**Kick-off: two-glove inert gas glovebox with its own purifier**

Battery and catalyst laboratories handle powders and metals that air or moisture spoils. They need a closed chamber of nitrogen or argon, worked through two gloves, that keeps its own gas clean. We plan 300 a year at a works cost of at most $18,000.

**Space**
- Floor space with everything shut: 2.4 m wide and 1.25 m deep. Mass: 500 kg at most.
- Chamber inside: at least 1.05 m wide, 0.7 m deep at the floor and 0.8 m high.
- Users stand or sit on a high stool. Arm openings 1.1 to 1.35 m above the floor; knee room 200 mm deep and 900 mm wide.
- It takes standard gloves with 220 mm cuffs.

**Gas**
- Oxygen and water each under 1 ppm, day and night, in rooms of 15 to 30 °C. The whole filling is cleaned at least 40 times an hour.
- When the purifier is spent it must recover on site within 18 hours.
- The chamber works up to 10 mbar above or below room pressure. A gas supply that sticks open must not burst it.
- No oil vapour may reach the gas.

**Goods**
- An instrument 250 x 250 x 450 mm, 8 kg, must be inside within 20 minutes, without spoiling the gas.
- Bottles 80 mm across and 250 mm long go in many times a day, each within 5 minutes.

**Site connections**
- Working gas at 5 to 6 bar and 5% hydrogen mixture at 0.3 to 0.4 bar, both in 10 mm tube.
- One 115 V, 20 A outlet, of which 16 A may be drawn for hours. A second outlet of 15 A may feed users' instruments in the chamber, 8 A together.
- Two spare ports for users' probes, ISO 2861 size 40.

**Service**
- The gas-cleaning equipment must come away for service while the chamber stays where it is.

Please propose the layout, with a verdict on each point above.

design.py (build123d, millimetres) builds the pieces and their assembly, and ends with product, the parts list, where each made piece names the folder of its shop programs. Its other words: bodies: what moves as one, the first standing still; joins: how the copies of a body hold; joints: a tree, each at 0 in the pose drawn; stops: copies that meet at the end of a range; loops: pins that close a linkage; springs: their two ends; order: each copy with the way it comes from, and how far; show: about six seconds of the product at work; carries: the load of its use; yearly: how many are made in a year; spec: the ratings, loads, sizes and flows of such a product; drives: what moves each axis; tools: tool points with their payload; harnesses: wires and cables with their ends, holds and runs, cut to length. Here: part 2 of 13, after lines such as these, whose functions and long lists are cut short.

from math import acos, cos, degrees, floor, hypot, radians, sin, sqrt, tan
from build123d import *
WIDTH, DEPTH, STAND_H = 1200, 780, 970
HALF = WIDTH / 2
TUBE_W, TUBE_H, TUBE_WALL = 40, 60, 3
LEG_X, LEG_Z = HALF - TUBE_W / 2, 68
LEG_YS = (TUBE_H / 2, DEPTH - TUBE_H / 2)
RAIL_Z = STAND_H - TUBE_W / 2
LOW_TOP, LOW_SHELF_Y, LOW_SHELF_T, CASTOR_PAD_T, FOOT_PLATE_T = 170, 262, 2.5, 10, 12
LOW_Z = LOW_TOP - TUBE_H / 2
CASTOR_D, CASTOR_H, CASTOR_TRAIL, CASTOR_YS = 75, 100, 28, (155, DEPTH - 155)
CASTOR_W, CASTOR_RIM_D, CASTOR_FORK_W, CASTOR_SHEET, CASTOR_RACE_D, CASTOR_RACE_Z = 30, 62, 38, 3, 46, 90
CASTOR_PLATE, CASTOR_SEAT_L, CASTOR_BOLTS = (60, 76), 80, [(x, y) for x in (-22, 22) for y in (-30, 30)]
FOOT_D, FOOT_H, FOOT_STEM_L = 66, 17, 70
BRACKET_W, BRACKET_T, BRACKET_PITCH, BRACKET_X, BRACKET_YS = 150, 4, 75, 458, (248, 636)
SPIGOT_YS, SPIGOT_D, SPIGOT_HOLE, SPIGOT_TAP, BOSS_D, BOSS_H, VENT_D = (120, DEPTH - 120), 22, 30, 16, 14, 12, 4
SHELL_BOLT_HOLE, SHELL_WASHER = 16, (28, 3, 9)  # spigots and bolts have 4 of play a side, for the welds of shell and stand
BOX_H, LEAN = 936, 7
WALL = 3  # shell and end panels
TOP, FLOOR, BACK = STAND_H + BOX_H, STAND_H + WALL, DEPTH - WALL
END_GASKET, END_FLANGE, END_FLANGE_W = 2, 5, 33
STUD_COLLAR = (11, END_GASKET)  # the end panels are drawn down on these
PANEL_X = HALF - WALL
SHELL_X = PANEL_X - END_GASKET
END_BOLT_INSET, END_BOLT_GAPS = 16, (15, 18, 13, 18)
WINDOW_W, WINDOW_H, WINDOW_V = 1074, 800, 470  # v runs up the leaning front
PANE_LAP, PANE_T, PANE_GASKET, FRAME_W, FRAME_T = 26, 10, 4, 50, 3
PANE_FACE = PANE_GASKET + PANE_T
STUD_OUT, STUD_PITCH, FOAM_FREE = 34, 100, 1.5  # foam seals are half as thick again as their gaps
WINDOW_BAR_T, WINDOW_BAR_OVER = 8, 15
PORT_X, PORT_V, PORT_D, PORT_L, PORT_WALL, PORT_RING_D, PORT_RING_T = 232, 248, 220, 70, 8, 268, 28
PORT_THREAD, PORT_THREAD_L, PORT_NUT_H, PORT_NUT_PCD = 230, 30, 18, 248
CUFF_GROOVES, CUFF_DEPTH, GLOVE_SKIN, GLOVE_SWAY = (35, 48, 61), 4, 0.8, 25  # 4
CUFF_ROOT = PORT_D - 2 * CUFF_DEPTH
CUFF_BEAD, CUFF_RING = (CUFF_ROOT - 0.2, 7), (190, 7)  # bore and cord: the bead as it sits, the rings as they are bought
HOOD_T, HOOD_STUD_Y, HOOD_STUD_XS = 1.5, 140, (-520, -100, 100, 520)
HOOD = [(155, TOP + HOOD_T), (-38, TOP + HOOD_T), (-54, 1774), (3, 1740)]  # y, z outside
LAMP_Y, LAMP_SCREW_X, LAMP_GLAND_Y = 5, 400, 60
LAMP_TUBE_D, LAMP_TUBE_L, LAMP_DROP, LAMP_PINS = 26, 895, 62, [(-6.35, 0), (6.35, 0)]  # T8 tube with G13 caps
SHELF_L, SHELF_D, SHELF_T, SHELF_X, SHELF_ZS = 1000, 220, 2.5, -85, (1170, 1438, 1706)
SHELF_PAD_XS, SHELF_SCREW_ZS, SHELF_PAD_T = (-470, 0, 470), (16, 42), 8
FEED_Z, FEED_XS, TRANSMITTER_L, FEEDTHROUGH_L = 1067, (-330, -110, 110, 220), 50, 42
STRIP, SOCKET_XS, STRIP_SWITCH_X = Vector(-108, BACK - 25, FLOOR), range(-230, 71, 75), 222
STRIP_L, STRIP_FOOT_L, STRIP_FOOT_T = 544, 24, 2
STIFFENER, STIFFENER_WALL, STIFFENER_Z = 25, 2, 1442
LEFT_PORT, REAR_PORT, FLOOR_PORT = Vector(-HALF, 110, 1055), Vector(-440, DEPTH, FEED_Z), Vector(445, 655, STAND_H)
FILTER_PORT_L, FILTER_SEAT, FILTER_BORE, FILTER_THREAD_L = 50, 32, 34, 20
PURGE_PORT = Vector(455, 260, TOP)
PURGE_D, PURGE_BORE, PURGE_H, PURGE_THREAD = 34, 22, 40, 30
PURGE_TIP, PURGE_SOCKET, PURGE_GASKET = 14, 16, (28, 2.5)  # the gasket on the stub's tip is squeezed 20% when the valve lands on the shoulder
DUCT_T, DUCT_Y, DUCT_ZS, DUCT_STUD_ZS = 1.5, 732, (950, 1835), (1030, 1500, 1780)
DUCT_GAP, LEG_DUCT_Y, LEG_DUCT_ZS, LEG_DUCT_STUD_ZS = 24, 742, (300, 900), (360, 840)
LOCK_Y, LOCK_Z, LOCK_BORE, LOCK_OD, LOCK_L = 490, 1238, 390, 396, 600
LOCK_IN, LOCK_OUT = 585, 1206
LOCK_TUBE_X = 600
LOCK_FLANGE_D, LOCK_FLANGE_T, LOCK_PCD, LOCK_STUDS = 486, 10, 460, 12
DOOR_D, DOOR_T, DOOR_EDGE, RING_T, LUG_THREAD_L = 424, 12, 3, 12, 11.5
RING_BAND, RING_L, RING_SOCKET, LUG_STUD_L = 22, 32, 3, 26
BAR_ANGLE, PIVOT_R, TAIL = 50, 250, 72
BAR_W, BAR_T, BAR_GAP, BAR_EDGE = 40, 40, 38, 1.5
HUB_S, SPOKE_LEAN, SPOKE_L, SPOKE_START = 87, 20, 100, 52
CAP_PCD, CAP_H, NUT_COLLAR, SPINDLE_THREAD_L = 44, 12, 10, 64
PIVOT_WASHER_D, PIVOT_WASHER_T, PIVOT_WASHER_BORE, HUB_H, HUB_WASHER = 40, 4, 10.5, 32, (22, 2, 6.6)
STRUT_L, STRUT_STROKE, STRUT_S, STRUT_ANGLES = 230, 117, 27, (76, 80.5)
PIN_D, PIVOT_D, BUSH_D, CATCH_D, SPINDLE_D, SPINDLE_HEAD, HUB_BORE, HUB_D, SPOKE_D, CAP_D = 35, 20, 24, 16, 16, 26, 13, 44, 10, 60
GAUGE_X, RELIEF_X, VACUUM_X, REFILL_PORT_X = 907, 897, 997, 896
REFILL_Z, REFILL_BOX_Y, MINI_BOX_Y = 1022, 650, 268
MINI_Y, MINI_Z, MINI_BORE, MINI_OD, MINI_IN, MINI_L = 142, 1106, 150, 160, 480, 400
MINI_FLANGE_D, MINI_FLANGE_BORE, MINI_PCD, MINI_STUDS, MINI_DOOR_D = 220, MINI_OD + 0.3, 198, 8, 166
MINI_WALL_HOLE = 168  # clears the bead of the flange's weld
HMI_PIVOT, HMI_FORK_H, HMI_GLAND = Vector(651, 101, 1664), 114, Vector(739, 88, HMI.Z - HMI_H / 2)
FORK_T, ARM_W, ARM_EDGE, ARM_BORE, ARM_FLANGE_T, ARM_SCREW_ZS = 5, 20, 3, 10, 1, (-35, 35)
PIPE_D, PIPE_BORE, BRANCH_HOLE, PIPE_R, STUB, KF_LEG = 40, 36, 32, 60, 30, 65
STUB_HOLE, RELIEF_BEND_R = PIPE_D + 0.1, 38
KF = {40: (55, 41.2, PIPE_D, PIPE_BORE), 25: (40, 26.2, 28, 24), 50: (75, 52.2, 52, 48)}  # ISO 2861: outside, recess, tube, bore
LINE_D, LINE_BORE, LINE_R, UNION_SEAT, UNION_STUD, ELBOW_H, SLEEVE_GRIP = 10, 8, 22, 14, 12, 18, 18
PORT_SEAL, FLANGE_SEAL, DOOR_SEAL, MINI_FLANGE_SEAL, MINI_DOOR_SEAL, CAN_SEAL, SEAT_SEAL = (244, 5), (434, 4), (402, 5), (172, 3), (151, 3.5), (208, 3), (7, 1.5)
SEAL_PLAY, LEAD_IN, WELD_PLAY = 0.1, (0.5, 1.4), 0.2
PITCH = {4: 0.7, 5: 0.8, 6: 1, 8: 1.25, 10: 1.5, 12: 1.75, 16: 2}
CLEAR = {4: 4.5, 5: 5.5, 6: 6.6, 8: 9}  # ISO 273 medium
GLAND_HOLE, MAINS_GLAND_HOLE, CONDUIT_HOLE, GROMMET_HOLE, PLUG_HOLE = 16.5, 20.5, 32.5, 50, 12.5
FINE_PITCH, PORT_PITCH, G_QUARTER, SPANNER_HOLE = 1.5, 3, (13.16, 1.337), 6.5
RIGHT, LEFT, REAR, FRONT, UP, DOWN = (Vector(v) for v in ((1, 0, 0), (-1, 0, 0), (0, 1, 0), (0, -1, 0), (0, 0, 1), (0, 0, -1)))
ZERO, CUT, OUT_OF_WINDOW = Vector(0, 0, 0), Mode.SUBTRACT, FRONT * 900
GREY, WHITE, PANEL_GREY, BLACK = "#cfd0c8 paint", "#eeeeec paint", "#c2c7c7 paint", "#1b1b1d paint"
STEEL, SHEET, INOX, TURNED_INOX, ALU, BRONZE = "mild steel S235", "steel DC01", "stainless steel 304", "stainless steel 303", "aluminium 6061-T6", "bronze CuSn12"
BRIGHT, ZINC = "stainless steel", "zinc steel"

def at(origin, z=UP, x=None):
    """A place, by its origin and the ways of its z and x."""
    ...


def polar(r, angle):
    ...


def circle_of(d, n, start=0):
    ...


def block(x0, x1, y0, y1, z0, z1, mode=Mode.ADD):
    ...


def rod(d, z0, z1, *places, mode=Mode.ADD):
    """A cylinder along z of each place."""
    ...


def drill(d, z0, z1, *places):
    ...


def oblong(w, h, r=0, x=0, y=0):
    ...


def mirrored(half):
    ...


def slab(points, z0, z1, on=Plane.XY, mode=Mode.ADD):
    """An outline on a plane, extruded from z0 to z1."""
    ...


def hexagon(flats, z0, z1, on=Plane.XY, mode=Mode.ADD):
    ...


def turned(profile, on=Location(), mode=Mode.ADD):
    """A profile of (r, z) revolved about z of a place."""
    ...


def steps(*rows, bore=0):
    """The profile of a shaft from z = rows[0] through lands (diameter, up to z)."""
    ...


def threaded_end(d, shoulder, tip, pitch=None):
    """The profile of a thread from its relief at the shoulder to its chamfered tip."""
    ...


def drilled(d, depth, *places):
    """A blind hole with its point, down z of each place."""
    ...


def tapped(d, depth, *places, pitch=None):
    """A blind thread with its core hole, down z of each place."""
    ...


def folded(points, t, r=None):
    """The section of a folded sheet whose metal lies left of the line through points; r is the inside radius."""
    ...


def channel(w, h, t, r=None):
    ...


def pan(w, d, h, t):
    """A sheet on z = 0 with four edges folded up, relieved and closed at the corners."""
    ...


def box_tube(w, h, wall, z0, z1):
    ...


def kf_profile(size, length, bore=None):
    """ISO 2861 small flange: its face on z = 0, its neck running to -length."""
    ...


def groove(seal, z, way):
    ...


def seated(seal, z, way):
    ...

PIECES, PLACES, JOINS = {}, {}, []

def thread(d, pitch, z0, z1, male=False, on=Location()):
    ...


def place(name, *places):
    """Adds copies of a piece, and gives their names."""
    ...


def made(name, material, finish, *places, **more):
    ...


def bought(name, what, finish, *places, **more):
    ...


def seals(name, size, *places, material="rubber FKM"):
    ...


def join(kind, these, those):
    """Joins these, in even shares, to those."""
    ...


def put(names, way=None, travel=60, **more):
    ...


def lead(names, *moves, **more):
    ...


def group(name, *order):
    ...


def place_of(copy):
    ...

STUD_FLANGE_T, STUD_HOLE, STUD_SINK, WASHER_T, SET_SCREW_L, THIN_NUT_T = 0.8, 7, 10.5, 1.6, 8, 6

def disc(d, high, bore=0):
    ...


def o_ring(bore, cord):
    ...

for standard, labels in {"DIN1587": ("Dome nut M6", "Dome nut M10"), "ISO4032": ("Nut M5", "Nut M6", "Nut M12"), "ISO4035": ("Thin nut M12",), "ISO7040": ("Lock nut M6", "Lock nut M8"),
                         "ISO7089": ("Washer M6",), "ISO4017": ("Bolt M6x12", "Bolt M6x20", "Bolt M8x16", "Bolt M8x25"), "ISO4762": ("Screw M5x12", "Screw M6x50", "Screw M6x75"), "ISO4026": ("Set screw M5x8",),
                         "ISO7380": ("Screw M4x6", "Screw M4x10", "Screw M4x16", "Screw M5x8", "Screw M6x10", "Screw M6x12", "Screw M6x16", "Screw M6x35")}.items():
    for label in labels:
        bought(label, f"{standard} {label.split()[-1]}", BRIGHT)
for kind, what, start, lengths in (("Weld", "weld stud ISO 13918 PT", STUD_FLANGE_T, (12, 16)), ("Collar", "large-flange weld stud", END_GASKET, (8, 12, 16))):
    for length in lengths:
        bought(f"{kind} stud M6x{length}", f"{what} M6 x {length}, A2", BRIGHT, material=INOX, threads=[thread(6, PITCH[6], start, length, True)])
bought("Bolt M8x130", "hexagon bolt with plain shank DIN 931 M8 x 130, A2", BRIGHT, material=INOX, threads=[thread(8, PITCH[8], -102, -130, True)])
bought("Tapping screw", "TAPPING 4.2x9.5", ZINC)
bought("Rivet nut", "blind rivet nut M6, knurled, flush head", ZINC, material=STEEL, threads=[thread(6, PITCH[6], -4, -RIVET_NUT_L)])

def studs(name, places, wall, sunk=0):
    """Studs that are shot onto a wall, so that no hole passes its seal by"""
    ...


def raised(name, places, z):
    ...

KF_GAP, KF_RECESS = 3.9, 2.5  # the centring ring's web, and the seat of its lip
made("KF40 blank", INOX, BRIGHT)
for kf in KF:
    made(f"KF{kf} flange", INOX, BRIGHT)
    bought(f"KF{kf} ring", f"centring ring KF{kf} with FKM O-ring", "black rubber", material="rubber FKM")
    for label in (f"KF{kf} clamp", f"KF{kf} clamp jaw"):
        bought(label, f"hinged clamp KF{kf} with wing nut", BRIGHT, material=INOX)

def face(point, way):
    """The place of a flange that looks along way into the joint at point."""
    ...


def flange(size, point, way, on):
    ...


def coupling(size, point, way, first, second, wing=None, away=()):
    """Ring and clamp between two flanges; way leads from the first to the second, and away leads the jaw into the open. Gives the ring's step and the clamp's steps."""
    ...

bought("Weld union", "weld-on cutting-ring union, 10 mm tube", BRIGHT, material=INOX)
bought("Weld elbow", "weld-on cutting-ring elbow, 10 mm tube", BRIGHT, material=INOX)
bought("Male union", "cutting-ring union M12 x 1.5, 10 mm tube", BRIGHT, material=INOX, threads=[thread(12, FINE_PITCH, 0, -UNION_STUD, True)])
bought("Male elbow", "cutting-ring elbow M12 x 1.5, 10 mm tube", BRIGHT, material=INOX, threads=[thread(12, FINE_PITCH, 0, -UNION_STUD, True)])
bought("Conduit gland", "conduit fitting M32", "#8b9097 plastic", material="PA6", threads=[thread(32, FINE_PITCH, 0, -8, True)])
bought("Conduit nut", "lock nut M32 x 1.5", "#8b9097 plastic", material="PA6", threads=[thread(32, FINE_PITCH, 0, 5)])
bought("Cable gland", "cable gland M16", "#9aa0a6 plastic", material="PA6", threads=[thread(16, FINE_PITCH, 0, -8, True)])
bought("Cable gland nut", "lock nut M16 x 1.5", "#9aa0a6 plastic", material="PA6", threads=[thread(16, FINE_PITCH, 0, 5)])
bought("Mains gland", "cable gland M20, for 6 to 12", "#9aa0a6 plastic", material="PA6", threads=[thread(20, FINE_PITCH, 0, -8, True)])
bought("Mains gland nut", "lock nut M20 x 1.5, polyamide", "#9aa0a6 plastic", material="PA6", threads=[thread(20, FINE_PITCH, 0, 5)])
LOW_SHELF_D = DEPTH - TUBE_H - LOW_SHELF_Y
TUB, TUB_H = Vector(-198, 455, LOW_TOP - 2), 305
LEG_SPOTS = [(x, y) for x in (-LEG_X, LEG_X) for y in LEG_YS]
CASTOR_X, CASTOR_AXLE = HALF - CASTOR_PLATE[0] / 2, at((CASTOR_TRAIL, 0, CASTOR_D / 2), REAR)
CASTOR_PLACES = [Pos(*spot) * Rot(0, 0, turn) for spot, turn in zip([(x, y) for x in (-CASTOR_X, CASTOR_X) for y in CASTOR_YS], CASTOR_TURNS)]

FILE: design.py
BRACKET_PLACES = [*[at((-HALF, y, LOW_Z), LEFT, FRONT) for y in BRACKET_YS], at((BRACKET_X, LOW_SHELF_Y, LOW_Z), FRONT), at((BRACKET_X, DEPTH - TUBE_H, LOW_Z), REAR, LEFT)]
legs = made("Leg", STEEL, GREY, *[Pos(x, y, LEG_Z) for x, y in LEG_SPOTS])
long_rails = made("Long rail", STEEL, GREY, *[at((0, y, RAIL_Z), RIGHT) for y in LEG_YS])
top_rails = made("Top side rail", STEEL, GREY, *[at((x, TUBE_H, RAIL_Z), REAR) for x in (-LEG_X, LEG_X)])
low_rails = [made(name, STEEL, GREY, at((x, TUBE_H, LOW_Z), REAR))[0] for name, x in (("Bracket rail", -LEG_X), ("Low side rail", LEG_X))]
stand_shelf = made("Stand shelf", STEEL, GREY, at((0, LOW_SHELF_Y + LOW_SHELF_D / 2, LOW_TOP - 2), DOWN))
stand_pads = made("Castor seat", STEEL, GREY, *[Pos(where.position + UP * CASTOR_H) for where in CASTOR_PLACES])
foot_plates = made("Foot plate", STEEL, GREY, *[Pos(x, y, LEG_Z - FOOT_PLATE_T) for x, y in LEG_SPOTS])
feet = bought("Levelling foot", f"levelling foot M12 x {FOOT_STEM_L}, {FOOT_D} across", "chrome", *[Pos(x, y, LEG_Z - FOOT_PLATE_T - THIN_NUT_T - FOOT_H) for x, y in LEG_SPOTS],
              material=INOX, grams=260, threads=[thread(12, PITCH[12], FOOT_H, FOOT_H + FOOT_STEM_L, True)])
foot_nuts = place("Thin nut M12", *[at(where.position, DOWN) for where in PLACES["Foot plate"]])
brackets = made("Transport bracket", STEEL, WHITE, *BRACKET_PLACES)
bracket_nuts = [place("Rivet nut", *[where * Pos(side * BRACKET_PITCH / 2, 0, 0) for side in (-1, 1)]) for where in BRACKET_PLACES]
bracket_screws = [raised("Screw M6x16", map(place_of, pair), BRACKET_T) for pair in bracket_nuts]
CASTOR = "heavy swivel castor 75 x 30, cast PU on aluminium, plate 76 x 60, holes 60 x 44, 180 kg"
castor_plates = bought("Castor plate", CASTOR, ZINC, *[Pos(where.position) for where in CASTOR_PLACES], material=STEEL, grams=150)
castor_bolts = place("Bolt M6x12", *[where * at((x, y, CASTOR_H - CASTOR_SHEET), DOWN) for where in PLACES["Castor plate"] for x, y in CASTOR_BOLTS])
castor_forks = bought("Castor fork", CASTOR, ZINC, *CASTOR_PLACES, material=STEEL, grams=195)
castor_wheels = bought("Castor wheel", CASTOR, "#7d818f paint", *[where * CASTOR_AXLE for where in CASTOR_PLACES], material="aluminium A380", grams=150)
castor_tyres = bought("Castor tyre", CASTOR, "#38393b plastic", *PLACES["Castor wheel"], material="rubber PU", grams=45)
tub = bought("Storage tub", "storage box 60 l", "#d9dadf plastic", Pos(TUB), material="PP", grams=1300, prop=True)
tub_lid = bought("Tub lid", "storage box 60 l", "#dfe0ea plastic", Pos(TUB + UP * TUB_H), material="PP", grams=500, prop=True)
tub_catches = bought("Tub catch", "storage box 60 l", "#26262b plastic", *[at(TUB + UP * TUB_H + way * 325, UP, way) for way in (LEFT, RIGHT)], material="PP", prop=True)
LEG_DUCT_SPOTS = [at((HALF, LEG_DUCT_Y, z), RIGHT) for z in LEG_DUCT_STUD_ZS]
leg_bosses = made("Tapped boss", STEEL, GREY, *LEG_DUCT_SPOTS)
join("weld", leg_bosses, legs[3:])
join("weld", legs, top_rails)
join("weld", legs, low_rails)
join("weld", legs, long_rails * 2)
join("weld", low_rails, stand_shelf)
join("weld", stand_pads, low_rails)
join("weld", foot_plates, legs)
join("crimp", sum(bracket_nuts, []), low_rails[:1] + stand_shelf)
join("rests", tub, stand_shelf)
FRAME_ORDER = [put(stand_shelf), put(low_rails, UP, 80), put(legs, UP, 200), put(top_rails, UP), put(long_rails, UP), put(stand_pads + foot_plates, DOWN), put(leg_bosses, RIGHT)]
STAND_ORDER = [*[step for foot, lock in zip(feet, foot_nuts) for step in (group(f"{foot} with nut", put([foot]), put([lock], UP, 80)), put([f"@{foot} with nut"], DOWN, 80))],
               put(castor_plates + castor_forks + castor_wheels + castor_tyres, DOWN), *[lead(castor_bolts[k::4], DOWN * 12.5, 2 * Vector(spot)) for k, spot in enumerate(CASTOR_BOLTS)],
               *[put(names, Plane(where).z_dir, 90) for k, where in enumerate(BRACKET_PLACES) for names in (bracket_nuts[k], brackets[k:k + 1], bracket_screws[k])]]

# ---------------------------------------------------------------- chamber
OUTWARD = Vector(0, -cos(radians(LEAN)), sin(radians(LEAN)))
SLOPE = at((0, 0, 0), OUTWARD)  # x across, y up the front, z out of it
BOX = Pos(0, 0, STAND_H)
WINDOW = BOX * SLOPE * Pos(0, WINDOW_V, 0)
WINDOW_ROWS = ([(k * STUD_PITCH, side * (WINDOW_H / 2 + STUD_OUT)) for side in (-1, 1) for k in range(-5, 6)],
               [(side * (WINDOW_W / 2 + STUD_OUT), k * STUD_PITCH) for side in (-1, 1) for k in range(-4, 5)])
WINDOW_STUDS = sum(WINDOW_ROWS, [])


def front_y(height, inset=0):
    return height * tan(radians(LEAN)) + inset / cos(radians(LEAN))


def end_outline(inset, r=0):
    """The chamber's end, in y and height over the stand."""
    return [(front_y(inset, inset), inset, r), (DEPTH - inset, inset, r), (DEPTH - inset, BOX_H - inset, r), (front_y(BOX_H - inset, inset), BOX_H - inset, r)]


BOLT_CORNERS = end_outline(END_BOLT_INSET)
END_BOLTS = [(a[0] + (b[0] - a[0]) * k / n, a[1] + (b[1] - a[1]) * k / n) for a, b, n in zip(BOLT_CORNERS, BOLT_CORNERS[1:] + BOLT_CORNERS[:1], END_BOLT_GAPS) for k in range(n)]
RIGHT_BOLTS = [(y, h) for y, h in END_BOLTS if hypot(y - MINI_Y, h + STAND_H - MINI_Z) > MINI_FLANGE_D / 2 + 7]
LOCK_BOLTS, MINI_BOLTS = circle_of(LOCK_PCD, LOCK_STUDS), circle_of(MINI_PCD, MINI_STUDS, 22.5)
SPARE_BOLTS = [polar(PIVOT_R + 12, BAR_ANGLE + side * 2.2) for side in (-1, 1)]
FORK_BOLTS = [(y, h) for y, h in RIGHT_BOLTS if y < DEPTH / 2 and abs(h + STAND_H - HMI_PIVOT.Z) < HMI_FORK_H / 2]


def make_shell_floor():
    with BuildPart() as part:
        slab(folded([(front_y(WALL, WALL), 0), (DEPTH, 0), (DEPTH, BOX_H - WALL)], WALL, 4), -SHELL_X, SHELL_X, Plane.YZ)
        drill(STUB_HOLE, BACK, DEPTH, *[at((x, 0, FEED_Z - STAND_H), REAR) for x in (*FEED_XS, REAR_PORT.X)])  # the stubs are welded from inside
        drill(STUB_HOLE, 0, WALL, (FLOOR_PORT.X, FLOOR_PORT.Y))
    return part.part


def make_shell_front():
    with BuildPart() as part:
        slab(folded([(DEPTH, BOX_H), (front_y(BOX_H), BOX_H), (front_y(0.5), 0.5)], WALL, 4), -SHELL_X, SHELL_X, Plane.YZ)
        slab(oblong(WINDOW_W, WINDOW_H, 5, 0, WINDOW_V), -WALL - 1, 1, SLOPE, CUT)
        drill(24, BOX_H - WALL, BOX_H, (PURGE_PORT.X, PURGE_PORT.Y))
    return part.part


def make_shell_spigot():
    """Reaches through the stand's rail to the wall under the bolt's head; its neck leaves room for the weld"""
    length = TUBE_W - TUBE_WALL
    with BuildPart() as part:
        turned([(0, 0), (8, 0), (8, 5), (SPIGOT_D / 2, 5, -0.5), (SPIGOT_D / 2, length, -0.5), (0, length)])
        tapped(8, SPIGOT_TAP, Pos(0, 0, length))
    return part.part


def make_shell_washer():
    return disc(*SHELL_WASHER)


def end_ring(rim, t):
    slab(rim, 0, t)
    slab(end_outline(END_FLANGE_W, 10), 0, t, mode=CUT)


SHELL_INSIDE = [(y, h, r * (k % 2)) for k, (y, h, r) in enumerate(end_outline(WALL, 4))]  # two corners are folded, two are welded


def make_end_flange():
    with BuildPart() as part:
        end_ring(SHELL_INSIDE, END_FLANGE)
    return part.part


def make_end_gasket():
    with BuildPart() as part:
        end_ring(end_outline(1, 6), FOAM_FREE * END_GASKET)
        drill(STUD_COLLAR[0] + 1, 0, FOAM_FREE * END_GASKET, *END_BOLTS)
    return part.part


def make_left_end_panel():
    with BuildPart() as part:
        slab(end_outline(0, 5), 0, WALL)
        drill(STUD_HOLE, 0, WALL, *END_BOLTS)
        drill(PIPE_D + WELD_PLAY, 0, WALL, (LEFT_PORT.Y, LEFT_PORT.Z - STAND_H))
    return part.part


def make_right_end_panel():
    with BuildPart() as part:
        slab(end_outline(0, 5), 0, WALL)
        drill(STUD_HOLE, 0, WALL, *RIGHT_BOLTS)
        drill(DOOR_D + 1, 0, WALL, (LOCK_Y, LOCK_Z - STAND_H))
        drill(MINI_WALL_HOLE, 0, WALL, (MINI_Y, MINI_Z - STAND_H))
        drill(LINE_BORE, 0, WALL, *[(y, REFILL_Z - STAND_H) for y in (REFILL_BOX_Y, MINI_BOX_Y)])
    return part.part


def make_back_stiffener():
    with BuildPart() as part:
        box_tube(STIFFENER, STIFFENER, STIFFENER_WALL, TUBE_H - HALF, HALF - TUBE_H)
    return part.part


def tube_cap(size, wall):
    with BuildPart() as part:
        slab(oblong(size, size, wall + 1), 0, 3)
        slab(oblong(size - 2 * wall, size - 2 * wall, 1), -10, 0)
    return part.part


def make_stiffener_cap():
    return tube_cap(STIFFENER, STIFFENER_WALL)


def make_filter_port():
    """KF40 outside, M40 x 1.5 inside for the filter."""
    with BuildPart() as part:
        turned(kf_profile(40, FILTER_PORT_L + FILTER_SEAT - KF_GAP / 2, FILTER_BORE))
        chamfer(part.edges().group_by(Axis.Z)[0].sort_by(SortBy.RADIUS)[-1], 1)
    return part.part


def filter_cartridge(start, length):
    """Gas passes the holes in its end, the pleated paper and the neck."""
    r, end, seat, floor = 54, start + length, FILTER_SEAT + 2, 46
    with BuildPart() as part:
        turned([(20, 15), (26, 15), (26, start), (r, start, 3), (r, end, 3), (r - 12, end), (r - 12, end - 3), (0, end - 3), (0, end - 5), (r - 2, end - 5), (r - 2, floor),
                (FILTER_BORE / 2, floor), (FILTER_BORE / 2, seat), (20, seat)])
        drill(8, end - 6, end, (0, 0), *circle_of(24, 6), *circle_of(46, 12), *circle_of(68, 18))
        for crest, mode in ((44, Mode.ADD), (40, CUT)):  # pleats
            slab([polar(crest - 18 * (k % 2), 9 * k) for k in range(40)], floor, end - 20, mode=mode)
        turned(steps(end - 20, (90, end - 18), bore=FILTER_BORE))
    return part.part


def make_filter_gasket():
    return disc(PIPE_D - 0.2, 2.5, FILTER_BORE)


def make_dust_filter():
    return filter_cartridge(20, 100)


def make_charcoal_filter():
    return filter_cartridge(42, 215)


def make_purge_stub():
    with BuildPart() as part:
        turned([(PURGE_BORE / 2, 0), (PURGE_D / 2, 0), (PURGE_D / 2, PURGE_H), *threaded_end(PURGE_THREAD, PURGE_H, PURGE_H + PURGE_TIP, FINE_PITCH), (PURGE_BORE / 2, PURGE_H + PURGE_TIP)])
    return part.part


def make_purge_gasket():
    return disc(*PURGE_GASKET, PURGE_BORE)


PURGE_SEAT, PURGE_DISC_D, PURGE_DISC_T, PURGE_LIFT, MEMBRANE_T, MEMBRANE_DENT = 26, 24, 9, 8, 0.5, 0.1
PURGE_BODY_H, PURGE_NECK_D, PURGE_COIL_D, PURGE_COIL_H = 64, 24, 32, 30
PURGE_DISC = PURGE_SEAT - MEMBRANE_DENT + MEMBRANE_T


def make_purge_valve():
    bridge, neck, top = PURGE_DISC + PURGE_DISC_T + PURGE_LIFT, PURGE_NECK_D / 2, PURGE_BODY_H + PURGE_COIL_H + 22
    with BuildPart() as part:
        turned([(15, 0), (20, 0), (20, PURGE_BODY_H, 2), (neck, PURGE_BODY_H), (neck, top), (9, top), (9, 60), (16, 54),
                (16, PURGE_SEAT - 3), (10, PURGE_SEAT - 3), (10, PURGE_SEAT), (9, PURGE_SEAT), (9, PURGE_SOCKET), (15, PURGE_SOCKET)])
        hexagon(41, 0, 12)
        drill(PURGE_THREAD, 0, PURGE_SOCKET)
        slab(oblong(32, 8), bridge, bridge + 10)
        drill(4.1, bridge, bridge + 10)
    return part.part


def make_purge_poppet():
    """Its weight holds 15 mbar; for a purge the coil lifts it by its plunger. The hollow in its face lets the membrane lie round the seat's rim."""
    back = PURGE_DISC + PURGE_DISC_T
    with BuildPart() as part:
        turned(steps(PURGE_DISC, (PURGE_DISC_D, back), (4, back + 22), (8, back + 47)))
        turned(steps(PURGE_DISC, (PURGE_DISC_D - 2, PURGE_DISC + 1), bore=14), mode=CUT)
    return part.part


def make_purge_membrane():
    return disc(PURGE_DISC_D, MEMBRANE_T)


def make_purge_coil():
    return disc(PURGE_COIL_D, PURGE_COIL_H, PURGE_NECK_D)


def make_purge_hose():
    return disc(32, 25, 23)


def make_pressure_transmitter():
    with BuildPart() as part:
        turned(kf_profile(40, 14, 0))
        hexagon(27, -22, -14)
        turned([(0, -TRANSMITTER_L), (13, -TRANSMITTER_L, 2), (13, -22), (0, -22)])
        drill(4, -20, 0)
    return part.part


def make_power_feedthrough():
    with BuildPart() as part:
        turned(kf_profile(40, 14, 0))
        hexagon(24, -24, -14)
        turned([(0, -FEEDTHROUGH_L), (11, -FEEDTHROUGH_L, 4), (11, -24), (0, -24)])
        rod(22, -3, FEEDTHROUGH_L)
    return part.part


STRIP_FEET = [way * ((STRIP_L + STRIP_FOOT_L) / 2) for way in (LEFT, RIGHT)]


def make_socket_strip():
    with BuildPart() as part:
        slab(oblong(45, 48, 4, 0, 24), -STRIP_L / 2, STRIP_L / 2, Plane.YZ)
        slab(oblong(STRIP_L + 2 * STRIP_FOOT_L, 30, 4), 0, STRIP_FOOT_T)
        drill(8.5, 0, STRIP_FOOT_T, *STRIP_FEET)
        with Locations(*[(x, -22.5, 24) for x in SOCKET_XS]):
            Box(28, 6, 28, mode=CUT)
        with Locations((STRIP_SWITCH_X, -22.5, 24)):
            Box(28, 6, 16, mode=CUT)
    return part.part


def make_strip_socket():
    with BuildPart() as part:
        block(-14, 14, -14, 14, 0, 4)
        with Locations((-6, 4, 3), (6, 4, 3)):
            Box(2, 8, 4, mode=CUT)
        drill(5, 1, 4, (0, -7))
    return part.part


def make_strip_switch():
    with BuildPart() as part:
        slab([(-14, 0), (14, 0), (14, 8), (0, 5), (-14, 5)], -8, 8, Plane.XZ)
    return part.part


def make_shelf():
    with BuildPart() as part:
        slab(folded([(-SHELF_D, 18), (-SHELF_D, 0), (0, 0), (0, 55)], SHELF_T), -SHELF_L / 2, SHELF_L / 2, Plane.YZ)
        drill(STUD_HOLE, -SHELF_T, 0, *[at((x, 0, z), REAR) for x in SHELF_PAD_XS for z in SHELF_SCREW_ZS])
    return part.part


def make_shelf_pad():
    """Takes the shelf's screws, so that the back wall stays whole"""
    with BuildPart() as part:
        slab(oblong(30, 50, 3, 0, sum(SHELF_SCREW_ZS) / 2), 0, SHELF_PAD_T)
        drill(6, 0, SHELF_PAD_T, *[(0, z) for z in SHELF_SCREW_ZS])
    return part.part


def make_window_gasket():
    with BuildPart() as part:
        slab(oblong(WINDOW_W + 2 * PANE_LAP, WINDOW_H + 2 * PANE_LAP, 10), 0, FOAM_FREE * PANE_GASKET)
        slab(oblong(WINDOW_W + 4, WINDOW_H + 4, 5), 0, FOAM_FREE * PANE_GASKET, mode=CUT)
    return part.part

def make_window_pane():
    with BuildPart() as part:
        slab(oblong(WINDOW_W + 2 * PANE_LAP, WINDOW_H + 2 * PANE_LAP, 10), 0, PANE_T)
        drill(PORT_THREAD + 1, 0, PANE_T, *[(x, PORT_V - WINDOW_V) for x in (-PORT_X, PORT_X)])
    return part.part


def make_window_frame():
    with BuildPart() as part:
        pan(WINDOW_W + 2 * FRAME_W, WINDOW_H + 2 * FRAME_W, PANE_FACE + FRAME_T, FRAME_T)
        slab(oblong(WINDOW_W, WINDOW_H, 3), 0, FRAME_T, mode=CUT)
        drill(CLEAR[8], 0, FRAME_T, *WINDOW_STUDS)
    return part.part


def window_bar(side):
    """A flat bar on edge beside the pane. It keeps the seal face straight, carries the studs, and sets the squeeze of the gasket"""
    with BuildPart() as part:
        slab(oblong(side + 2 * WINDOW_BAR_OVER, WINDOW_BAR_T), 0, PANE_FACE)
    return part.part


def make_window_bar():
    return window_bar(WINDOW_W)


def make_window_side_bar():
    return window_bar(WINDOW_H)


def cuff_line(start):
    """The glove's seat on the port, as (r, z)."""
    r = PORT_D / 2
    return [(r, start), *[(r - deep, z + dz) for z in CUFF_GROOVES for dz, deep in ((-5, 0), (-2.5, CUFF_DEPTH), (2.5, CUFF_DEPTH), (5, 0))]]


def make_glove_port():
    ring, bore = PORT_RING_D / 2, PORT_D / 2 - PORT_WALL
    with BuildPart() as part:
        turned([(bore, -PORT_THREAD_L, 2), (PORT_THREAD / 2, -PORT_THREAD_L, -2), (PORT_THREAD / 2, 0), (ring, 0), (ring, PORT_RING_T, 4),
                *cuff_line(PORT_RING_T), (PORT_D / 2, PORT_L, 3), (bore, PORT_L, 3)])
        groove(PORT_SEAL, 0, 1)
    return part.part


def make_port_nut():
    with BuildPart() as part:
        turned([(PORT_THREAD / 2, 0), (PORT_RING_D / 2, 0), (PORT_RING_D / 2, PORT_NUT_H, 4), (PORT_THREAD / 2, PORT_NUT_H)])
        drilled(SPANNER_HOLE, 8, *[Pos(x, y, PORT_NUT_H) for x, y in circle_of(PORT_NUT_PCD, 2)])
    return part.part


def glove_ring(z, drop, tilt, wide, high, fold, wave):
    """One section of the glove: its folds are waves in radius and in length."""
    where, points = Pos(max(drop / 4, -GLOVE_SWAY), drop, z) * Rot(-tilt, 0, 0), []
    for angle in range(0, 360, 12):
        crease = 0.7 * cos(radians(5 * angle)) + 0.45 * sin(radians(3 * angle + 40))
        x, y = polar(1 + fold * crease, angle)
        points.append((where * Pos(wide * x, high * y, wave * (crease - 1.3 * y))).position)
    return Edge.make_spline(points, periodic=True, parameters=list(range(len(points) + 1)))


def make_glove():
    """The cuff is drawn over the port until its bead drops into the last groove; the arm is pushed back through the port and lies on the floor."""
    skin, r, mouth, seat = GLOVE_SKIN, PORT_D / 2, PORT_L + 1, cuff_line(PORT_RING_T)[4:]
    swell, crest = (88, 0, 0, 106, 106, 0.02, 5), (100, 0, 0, 94, 94, 0.09, 8)
    arm = [(80, 0, 0, 78, 78, 0.19, 5), (40, 0, 0, 74, 74, 0.17, 0), (-20, -8, 4, 72, 72, 0.12, 0), (-75, -32, 20, 66, 68, 0.06, 0), (-130, -85, 40, 54, 58, 0, 0),
           (-180, -145, 35, 46, 46, 0, 0), (-230, -183, 15, 42, 28, 0, 0), (-290, -193, -5, 52, 16, 0, 0), (-330, -190, -7, 52, 14, 0, 0)]
    room_side = ([(*swell[:3], swell[3] + skin, swell[4] + skin, *swell[5:]), (crest[0] + 2 * skin, *crest[1:])]
                 + [(row[0] + 4 * (row is arm[-1]), *row[1:3], row[3] - skin, row[4] - skin, *row[5:]) for row in arm])
    sides = [[Edge.make_circle(r + out, Plane.XY.offset(mouth)), *[glove_ring(*row) for row in rows]] for out, rows in ((0, [swell, crest, *arm]), (skin, room_side))]
    skins = [Face.make_surface_from_curves(a, b) for rings in sides for a, b in zip(rings, rings[1:])]
    with BuildPart() as part:
        turned([*seat, (r, mouth), (r + skin, mouth), *[(x + skin, z) for x, z in seat[::-1]], (r + skin, CUFF_GROOVES[0]), (r, CUFF_GROOVES[0])])
        add(Pos(0, 0, CUFF_GROOVES[0]) * o_ring(*CUFF_BEAD))
        add(Solid(Shell([*skins, *[Face(Wire(rings[-1])) for rings in sides], Face(Wire(sides[1][0]), [Wire(sides[0][0])])])).fix())
        for x, length, splay in ((-38, 62, 8), (-19, 80, 3), (0, 86, 0), (19, 78, -4), (38, 56, -30)):
            turned([(0, 2), (8, 2), (8, -length, 7), (0, -length)], Pos(x - GLOVE_SWAY, arm[-1][1], arm[-1][0]) * Rot(-arm[-1][2], splay, 0))
    return part.part


def make_port_seal():
    return o_ring(*PORT_SEAL)


def make_cuff_ring():
    """As it sits, stretched 12%: it presses the cuff into the groove with 175 N all round, where 20 mbar push on the glove with 76 N."""
    return o_ring(CUFF_ROOT + 1, CUFF_RING[1])


def make_hood():
    with BuildPart() as part:
        slab(folded([(y, z - TOP) for y, z in HOOD], HOOD_T), -HALF, HALF, Plane.YZ)
        drill(CLEAR[8], 0, HOOD_T, *[(x, HOOD_STUD_Y) for x in HOOD_STUD_XS])
        with BuildSketch(), Locations((-LAMP_SCREW_X, LAMP_Y), (LAMP_SCREW_X, LAMP_Y)):
            SlotCenterToCenter(2, CLEAR[4])
        extrude(amount=HOOD_T, mode=CUT)
        drill(GLAND_HOLE, 0, HOOD_T, (0, LAMP_GLAND_Y))
    return part.part


HOOD_INSIDE = folded([(y, z - TOP) for y, z in HOOD], HOOD_T)[4:7]
HOOD_EDGE = [(front_y(BOX_H) - 1, 0), (front_y(BOX_H - 145) - 1, -145), (front_y(BOX_H - 165) - 16, HOOD_INSIDE[0][1])]


def make_hood_end():
    with BuildPart() as part:
        slab(HOOD_INSIDE + HOOD_EDGE, 0, HOOD_T)
    return part.part


def make_hood_trim():
    with BuildPart() as part:
        slab(folded([HOOD_INSIDE[0][:2], *HOOD_EDGE[::-1]], 8, 6), 0, 1.5)
    return part.part


def make_lamp():
    with BuildPart() as part:
        block(-480, 480, -25, 25, -40, 0)
        with GridLocations(LAMP_TUBE_L + 16, 0, 2, 1):
            block(-8, 8, -16, 16, -80, -40)
        with Locations((0, 0, -LAMP_DROP)):
            drill(2.4, -LAMP_TUBE_L / 2 - 8, LAMP_TUBE_L / 2 + 8, *[at(ZERO, RIGHT) * Pos(pin) for pin in LAMP_PINS])
        drill(4, -8, 0, *[(x, 0) for x in (-LAMP_SCREW_X, LAMP_SCREW_X)])
    return part.part


def make_lamp_tube():
    with BuildPart() as part:
        rod(LAMP_TUBE_D, -LAMP_TUBE_L / 2, LAMP_TUBE_L / 2)
        rod(2.4, -LAMP_TUBE_L / 2 - 7, LAMP_TUBE_L / 2 + 7, *LAMP_PINS)
    return part.part


def trunking(ends, screws):
    with BuildPart() as part:
        slab(channel(40, 38, DUCT_T, 0.5), 0, ends[1] - ends[0])
        drill(7, 0, 2, *[at((0, 0, z - ends[0]), REAR) for z in screws])
        with GridLocations(40, 0, 2, 1):
            block(-0.8, 0.8, 30, 34, 0, ends[1] - ends[0], CUT)
    return part.part


def trunking_cover(length):
    with BuildPart() as part:
        slab(mirrored([(21.5, 39.5), (21.5, 30), (19.2, 30), (19.2, 34), (20, 34), (20, 38)]), 0, length)
    return part.part


def make_side_duct():
    return trunking(DUCT_ZS, DUCT_STUD_ZS)


def make_side_duct_cover():
    return trunking_cover(DUCT_ZS[1] - DUCT_ZS[0] - 35)


def make_leg_duct():
    return trunking(LEG_DUCT_ZS, LEG_DUCT_STUD_ZS)


def make_leg_duct_cover():
    return trunking_cover(LEG_DUCT_ZS[1] - LEG_DUCT_ZS[0])


def make_duct_spacer():
    return disc(BOSS_D, DUCT_GAP, 6)


def end_place(x):
    return at((x, 0, STAND_H), RIGHT)


shell_floor = made("Shell floor", INOX, GREY, BOX, inside=BRIGHT)
shell_front = made("Shell front", INOX, GREY, BOX, inside=BRIGHT)
end_flanges = made("End flange", INOX, BRIGHT, end_place(-SHELL_X), end_place(SHELL_X - END_FLANGE))
end_gaskets = made("End gasket", "foam", "black rubber", *[end_place(x - END_GASKET / 4) for x in (-PANEL_X, SHELL_X)])  # closed-cell EPDM
left_panel = made("Left end panel", INOX, GREY, end_place(-HALF), inside=BRIGHT)
right_panel = made("Right end panel", INOX, GREY, end_place(PANEL_X), inside=BRIGHT)
LEFT_SPOTS = [at((-HALF, y, STAND_H + h), LEFT) for y, h in END_BOLTS]
RIGHT_SPOTS = [at((HALF, y, STAND_H + h), RIGHT) for y, h in RIGHT_BOLTS if (y, h) not in FORK_BOLTS]
FORK_SPOTS = [at((HALF, y, STAND_H + h), RIGHT) for y, h in FORK_BOLTS]
END_GRIP = WALL + END_GASKET
left_studs, left_nuts = studs("Collar stud M6x12", LEFT_SPOTS, end_flanges[:1], END_GRIP), place("Dome nut M6", *LEFT_SPOTS)
right_studs, right_nuts = studs("Collar stud M6x12", RIGHT_SPOTS, end_flanges[1:], END_GRIP), place("Dome nut M6", *RIGHT_SPOTS)
fork_studs, fork_nuts = studs("Collar stud M6x16", FORK_SPOTS, end_flanges[1:], END_GRIP), raised("Dome nut M6", FORK_SPOTS, FORK_T)
STIFFENER_MID = Vector(0, DEPTH + STIFFENER / 2, STIFFENER_Z)
stiffener = made("Back stiffener", INOX, GREY, at(STIFFENER_MID, RIGHT))
stiffener_caps = bought("Stiffener cap", "ribbed tube plug 25 x 25", "black plastic", *[at(STIFFENER_MID + way * (HALF - TUBE_H), way) for way in (LEFT, RIGHT)], material="LDPE")
FILTER_SPOTS = ((LEFT_PORT, LEFT), (REAR_PORT, REAR), (FLOOR_PORT, DOWN))
LEFT_JOINT, REAR_JOINT, FLOOR_JOINT = (point + way * FILTER_PORT_L for point, way in FILTER_SPOTS)
filter_ports = made("Filter port", INOX, BRIGHT, *[face(point + way * FILTER_PORT_L, way) for point, way in FILTER_SPOTS], threads=[thread(40, FINE_PITCH, 0, FILTER_THREAD_L, True, Pos(0, 0, KF_GAP / 2 - FILTER_PORT_L - FILTER_SEAT))])
charcoal_filter = bought("Charcoal filter", "charcoal and H13 filter cartridge 108 x 215", "#4b4c58 plastic", at(LEFT_PORT, RIGHT), material="PVC", grams=900, threads=[thread(40, FINE_PITCH, 15, FILTER_SEAT + 2)])
dust_filters = bought("Dust filter", "H13 dust filter cartridge 108 x 100", "aluminium", at(REAR_PORT, FRONT), at(FLOOR_PORT), material=ALU, grams=450, threads=[thread(40, FINE_PITCH, 15, FILTER_SEAT + 2)])
FILTERS = PLACES["Charcoal filter"] + PLACES["Dust filter"]
filter_gaskets = bought("Filter gasket", "flat gasket 40 x 34 x 2.5", "black rubber", *[where * Pos(0, 0, FILTER_SEAT - 0.25) for where in FILTERS], material="rubber EPDM")
FEED_JOINTS = [Vector(x, BACK + STUB, FEED_Z) for x in FEED_XS]
feed_flanges = [flange(40, point, REAR, shell_floor) for point in FEED_JOINTS]
feed_caps = (bought("Power feedthrough", "mains feedthrough KF40 with a potted cord on each side, 3 poles, 115 V 15 A", "#4a4a4e plastic", face(FEED_JOINTS[0], FRONT), material=INOX, grams=180)
             + bought("Pressure transmitter", "gauge pressure transmitter -20 to 20 mbar, KF40, 24 V, 4 to 20 mA", BRIGHT, face(FEED_JOINTS[1], FRONT), material=INOX, grams=220)
             + place("KF40 blank", *[face(point, FRONT) for point in FEED_JOINTS[2:]]))
feed_couplings = [coupling(40, point, REAR, stub, [cap], UP) for point, stub, cap in zip(FEED_JOINTS, feed_flanges, feed_caps)]
purge_stub = made("Purge stub", INOX, BRIGHT, Pos(PURGE_PORT), threads=[thread(PURGE_THREAD, FINE_PITCH, PURGE_H + 3, PURGE_H + PURGE_TIP, True)])
PURGE_NAME, PURGE_VALVE = "purge and relief valve DN20 with FKM membrane seat, opens at 15 mbar or by its coil, 24 V 5 W", PURGE_PORT + UP * PURGE_H
purge_valve = (bought("Purge valve", PURGE_NAME, BRIGHT, Pos(PURGE_VALVE), material=INOX, threads=[thread(PURGE_THREAD, FINE_PITCH, 0, PURGE_SOCKET)])
               + bought("Purge poppet", PURGE_NAME, BRIGHT, Pos(PURGE_VALVE), material=INOX)
               + bought("Purge membrane", PURGE_NAME, "black rubber", Pos(PURGE_VALVE + UP * (PURGE_DISC - MEMBRANE_T)), material="rubber FKM"))
PURGE_COIL = PURGE_VALVE + UP * PURGE_BODY_H
purge_coil = bought("Purge coil", PURGE_NAME, "black plastic", Pos(PURGE_COIL), material="PA6-GF30", grams=55)
purge_gasket = bought("Purge gasket", "flat gasket 28 x 22 x 2.5", "black rubber", Pos(PURGE_VALVE + UP * ((PURGE_TIP + PURGE_SOCKET - PURGE_GASKET[1]) / 2)), material="rubber FKM")
purge_hose = bought("Purge hose", "exhaust hose 23 x 4.5", "black rubber", Pos(PURGE_COIL + UP * PURGE_COIL_H), material="rubber EPDM")
STRIP_NAME = "socket strip 115 V with a 10 A breaker switch, cord grip and mounting feet"
strip = (bought("Socket strip", STRIP_NAME, "#b9b9bb paint", Pos(STRIP), material=ALU, grams=800)
         + bought("Strip socket", STRIP_NAME, "black plastic", *[at(STRIP + (x, -19.5, 24), FRONT) for x in SOCKET_XS], material="PC V0")
         + bought("Strip switch", STRIP_NAME, "#8c1c22 plastic", at(STRIP + (STRIP_SWITCH_X, -19.5, 24), FRONT), material="PC V0"))
STRIP_SPOTS = [Pos(STRIP + foot) for foot in STRIP_FEET]
strip_studs = studs("Weld stud M6x12", STRIP_SPOTS, shell_floor)
strip_washers, strip_nuts = raised("Washer M6", STRIP_SPOTS, STRIP_FOOT_T), raised("Nut M6", STRIP_SPOTS, STRIP_FOOT_T + WASHER_T)
floor_tie = place("Tie mount", at((-430, 660, FLOOR), UP, LEFT))
shelves = made("Shelf", INOX, BRIGHT, *[Pos(SHELF_X, BACK - SHELF_PAD_T, z) for z in SHELF_ZS])
shelf_pads = made("Shelf pad", INOX, BRIGHT, *[at((SHELF_X + x, BACK, z), FRONT) for z in SHELF_ZS for x in SHELF_PAD_XS])
shelf_screws = place("Screw M6x10", *[where * Pos(0, up, SHELF_PAD_T + SHELF_T) for where in PLACES["Shelf pad"] for up in SHELF_SCREW_ZS])
spigots = made("Shell spigot", INOX, BRIGHT, *[at((x, y, STAND_H), DOWN) for x in (-LEG_X, LEG_X) for y in SPIGOT_YS])
shell_washers = bought("Shell washer", "large washer ISO 7094 for M8, A2", BRIGHT, *[where * Pos(0, 0, TUBE_W) for where in PLACES["Shell spigot"]], material=INOX)
shell_bolts = raised("Bolt M8x16", PLACES["Shell washer"], SHELL_WASHER[1])
WINDOW_SPOTS = [WINDOW * Pos(x, y, 0) for x, y in WINDOW_STUDS]
window_bars = (made("Window bar", INOX, GREY, *[WINDOW * Pos(0, side * (WINDOW_H / 2 + STUD_OUT)) for side in (-1, 1)]),
               made("Window side bar", INOX, GREY, *[WINDOW * Pos(side * (WINDOW_W / 2 + STUD_OUT), 0) * Rot(0, 0, 90) for side in (-1, 1)]))
window_studs = [name for row, bars in zip(WINDOW_ROWS, window_bars) for name in studs("Weld stud M6x12", [WINDOW * Pos(x, y, PANE_FACE) for x, y in row], bars)]
join("weld", sum(window_bars, []), shell_front)
window_washers, window_nuts = raised("Washer M6", WINDOW_SPOTS, PANE_FACE + FRAME_T), raised("Dome nut M6", WINDOW_SPOTS, PANE_FACE + FRAME_T + WASHER_T)
window_gasket = made("Window gasket", "foam", "black rubber", WINDOW * Pos(0, 0, -PANE_GASKET / 4))  # closed-cell EPDM
pane = made("Window pane", "PC", "clear", WINDOW * Pos(0, 0, PANE_GASKET))
window_frame = made("Window frame", STEEL, GREY, WINDOW * at((0, 0, PANE_FACE + FRAME_T), DOWN))
PORTS = [BOX * SLOPE * Pos(x, PORT_V, PANE_FACE) for x in (-PORT_X, PORT_X)]
glove_ports = made("Glove port", "acetal (POM)", "#f1f1ee plastic", *PORTS, threads=[thread(PORT_THREAD, PORT_PITCH, -8, -PORT_THREAD_L, True)])
port_nuts = made("Port nut", "acetal (POM)", "#f1f1ee plastic", *[where * at((0, 0, -PANE_T), DOWN) for where in PORTS], threads=[thread(PORT_THREAD, PORT_PITCH, 0, PORT_NUT_H)])
port_seals = seals("Port seal", PORT_SEAL, *[where * seated(PORT_SEAL, 0, 1) for where in PORTS])
gloves = bought("Glove", "butyl glove 0.4 mm, cuff 220, 800 long", "black rubber", *PORTS, material="rubber", grams=280)
cuff_rings = seals("Cuff ring", CUFF_RING, *[where * Pos(0, 0, z) for where in PORTS for z in CUFF_GROOVES[1:]], material="rubber NBR")
hood = made("Hood", SHEET, GREY, Pos(0, 0, TOP))
hood_ends = made("Hood end", SHEET, GREY, *[at((x, 0, TOP), RIGHT) for x in (-HALF, HALF - HOOD_T)])
hood_trims = made("Hood trim", "rubber EPDM", "black rubber", *[at((x, 0, TOP), RIGHT) for x in (-HALF - 1.5, HALF)])
HOOD_SPOTS = [Pos(x, HOOD_STUD_Y, TOP) for x in HOOD_STUD_XS]
hood_studs, hood_washers, hood_nuts = studs("Weld stud M6x12", HOOD_SPOTS, shell_front), raised("Washer M6", HOOD_SPOTS, HOOD_T), raised("Nut M6", HOOD_SPOTS, HOOD_T + WASHER_T)
LAMP_NAME = "fluorescent batten 115 V 30 W with ballast and T8 tube"
lamp = bought("Lamp", LAMP_NAME, "white paint", Pos(0, LAMP_Y, TOP), material=SHEET, grams=1150,
              threads=[thread(4, PITCH[4], 0, -8, on=Pos(x, 0, 0)) for x in (-LAMP_SCREW_X, LAMP_SCREW_X)])
lamp += bought("Lamp tube", LAMP_NAME, "white paint", at((0, LAMP_Y, TOP - LAMP_DROP), RIGHT), material="glass", grams=140)
lamp_screws = place("Screw M4x6", *[Pos(x, LAMP_Y, TOP + HOOD_T) for x in (-LAMP_SCREW_X, LAMP_SCREW_X)])
lamp_gland, lamp_gland_nut = place("Cable gland", Pos(0, LAMP_GLAND_Y, TOP + HOOD_T)), place("Cable gland nut", at((0, LAMP_GLAND_Y, TOP), DOWN))
side_duct = bought("Side duct", "cable trunking 40 x 40, base", "#b4b7b8 plastic", at((HALF, DUCT_Y, DUCT_ZS[0]), UP, FRONT) * Pos(0, DUCT_GAP, 0), material="PVC")
duct_cover = bought("Side duct cover", "cable trunking 40 x 40, cover", "#b4b7b8 plastic", *PLACES["Side duct"], material="PVC")
DUCT_SPOTS = [at((HALF, DUCT_Y, z), RIGHT) for z in DUCT_STUD_ZS]
duct_bosses, duct_screws = made("Duct spacer", INOX, GREY, *DUCT_SPOTS), raised("Screw M6x12", DUCT_SPOTS, DUCT_GAP + DUCT_T) + raised("Screw M6x12", LEG_DUCT_SPOTS, BOSS_H + DUCT_T)
side_duct += bought("Leg duct", "cable trunking 40 x 40 x 600, base", "#b4b7b8 plastic", at((HALF + BOSS_H, LEG_DUCT_Y, LEG_DUCT_ZS[0]), UP, FRONT), material="PVC")
duct_cover += bought("Leg duct cover", "cable trunking 40 x 40 x 600, cover", "#b4b7b8 plastic", *PLACES["Leg duct"], material="PVC")
join("weld", shell_front + end_flanges + stiffener + filter_ports[1:] + spigots + shelf_pads, shell_floor)
join("weld", end_flanges + purge_stub, shell_front)
join("weld", filter_ports[:1], left_panel)
join("weld", duct_bosses, right_panel)
join("weld", hood_ends, hood)
join("glue", hood_trims, hood_ends)
join("glue", floor_tie, shell_floor)
join("press", stiffener_caps, stiffener)
join("press", purge_hose, purge_valve[:1])
join("press", gloves, glove_ports)  # stretched on
join("clamp", cuff_rings, gloves)  # stretched over the cuffs
join("snap", duct_cover, side_duct)
join("press", strip[1:], strip[:1])  # parts of one bought unit

# ---------------------------------------------------------------- large lock
BAR_WAY = Vector(0, *polar(1, BAR_ANGLE))
MOUTHS = [at((x, LOCK_Y, LOCK_Z), way, BAR_WAY) for x, way in ((LOCK_OUT, RIGHT), (LOCK_IN, LEFT))]  # z leads out of the lock, x to the pivot
OUT_WAYS = (RIGHT, LEFT)
TAIL_PINS = [(mouth * Pos(PIVOT_R + TAIL, 0, STRUT_S)).position for mouth in MOUTHS]
STRUT_WAYS = [Vector(0, *polar(1, angle)) for angle in STRUT_ANGLES]
STRUT_TOPS = [pin + way * STRUT_L for pin, way in zip(TAIL_PINS, STRUT_WAYS)]
LOCK_R, SPINDLE_TIP = LOCK_OD / 2, HUB_S + HUB_H - 1
CAP_SCREWS = circle_of(CAP_PCD, 4, 45)
LUG_SPOTS = [Rot(0, 0, angle) * Pos(PIVOT_R, 0, 0) for angle in (0, 180)]


def on_lock(x, angle, out=0):
    """A place on the lock's skin; angle runs from the back over the top."""
    way = Vector(0, *polar(1, angle))
    return at(Vector(x, LOCK_Y, LOCK_Z) + way * (LOCK_R + out), way)


def at_mouths(*places):
    return [mouth * where for mouth in MOUTHS for where in places]


def make_lock_tube():
    with BuildPart() as part:
        turned(steps(0, (LOCK_OD, LOCK_OUT - RING_L + RING_SOCKET - LOCK_TUBE_X), bore=LOCK_BORE))
        for x, way, d in ((GAUGE_X, REAR, 8), (RELIEF_X, RIGHT, KF[25][2] + WELD_PLAY), (VACUUM_X, FRONT, PIPE_D + WELD_PLAY), (REFILL_PORT_X, FRONT, LINE_BORE)):
            drill(d, LOCK_R - 10, LOCK_R + 1, at((0, 0, x - LOCK_TUBE_X), way))
    return part.part

def stud_holes(spots):
    """A flange's holes, countersunk for the collars of the weld studs"""
    for spot in spots:
        turned([(0, 0), (STUD_SINK / 2, 0), (STUD_HOLE / 2, (STUD_SINK - STUD_HOLE) / 2), (STUD_HOLE / 2, LOCK_FLANGE_T), (0, LOCK_FLANGE_T)], Pos(spot), CUT)


def make_lock_flange():
    spigot = LOCK_IN - HALF
    with BuildPart() as part:
        turned([(LOCK_BORE / 2, spigot), (DOOR_D / 2, spigot), (DOOR_D / 2, 0), (LOCK_FLANGE_D / 2, 0), (LOCK_FLANGE_D / 2, LOCK_FLANGE_T),
                (LOCK_R + WELD_PLAY, LOCK_FLANGE_T), (LOCK_R + WELD_PLAY, 0), (LOCK_BORE / 2, 0)])
        groove(FLANGE_SEAL, 0, 1)
        stud_holes(LOCK_BOLTS)
    return part.part


def make_lock_flange_seal():
    return o_ring(*FLANGE_SEAL)


RING_OUTSIDE = [(LOCK_R + 3, -RING_L), (DOOR_D / 2, -RING_BAND), (DOOR_D / 2, 0)]


def make_lock_ring():
    """Its band and neck spread the lugs' moment round the tube, which bears 90 MPa with 5 kN on the spindle, and 140 MPa with the 7.8 kN of two strong hands."""
    seat, socket = RING_SOCKET - RING_L, LOCK_R + WELD_PLAY
    with BuildPart() as part:
        turned([(LOCK_BORE / 2, 0), *RING_OUTSIDE[::-1], (socket, -RING_L), (socket, seat), (LOCK_BORE / 2, seat)])
    return part.part


def door_lug(on=Location()):
    slab([(-45, -24), (20, -20, 12), (20, 20, 12), (-45, 24)], -RING_T, 0, on)


def make_door_lug():
    with BuildPart() as part:
        door_lug()
        drill(DOOR_D, -RING_T, 0, (-PIVOT_R, 0))
        drill(12, -RING_T, 0)
    return part.part


def make_backing_ring():
    """Leads the inner door's 5 kN from its two pins to the lock's studs; the flat clears the end flange"""
    with BuildPart() as part:
        rod(LOCK_FLANGE_D, -RING_T, 0)
        for spot in LUG_SPOTS:
            door_lug(spot)
        slab(oblong(LOCK_FLANGE_D, END_FLANGE_W + 4, 0, 0, STAND_H + END_FLANGE_W / 2 - LOCK_Z), -RING_T, 0, Rot(0, 0, 180 + BAR_ANGLE), CUT)
        drill(DOOR_D + 1, -RING_T, 0)
        drill(12, -RING_T, 0, *LUG_SPOTS)
    return part.part


def lug_pin(stud, *head):
    """A pin that is screwed into a door lug by a tommy bar. A nut locks the outer ones, thread lock the inner."""
    with BuildPart() as part:
        turned([(0, -stud), *threaded_end(12, 0, -stud)[::-1], (PIN_D / 2, 0, -0.5), *head])
        drill(SPANNER_HOLE, -PIN_D, PIN_D, at((0, 0, BAR_GAP / 2), RIGHT))
    return part.part
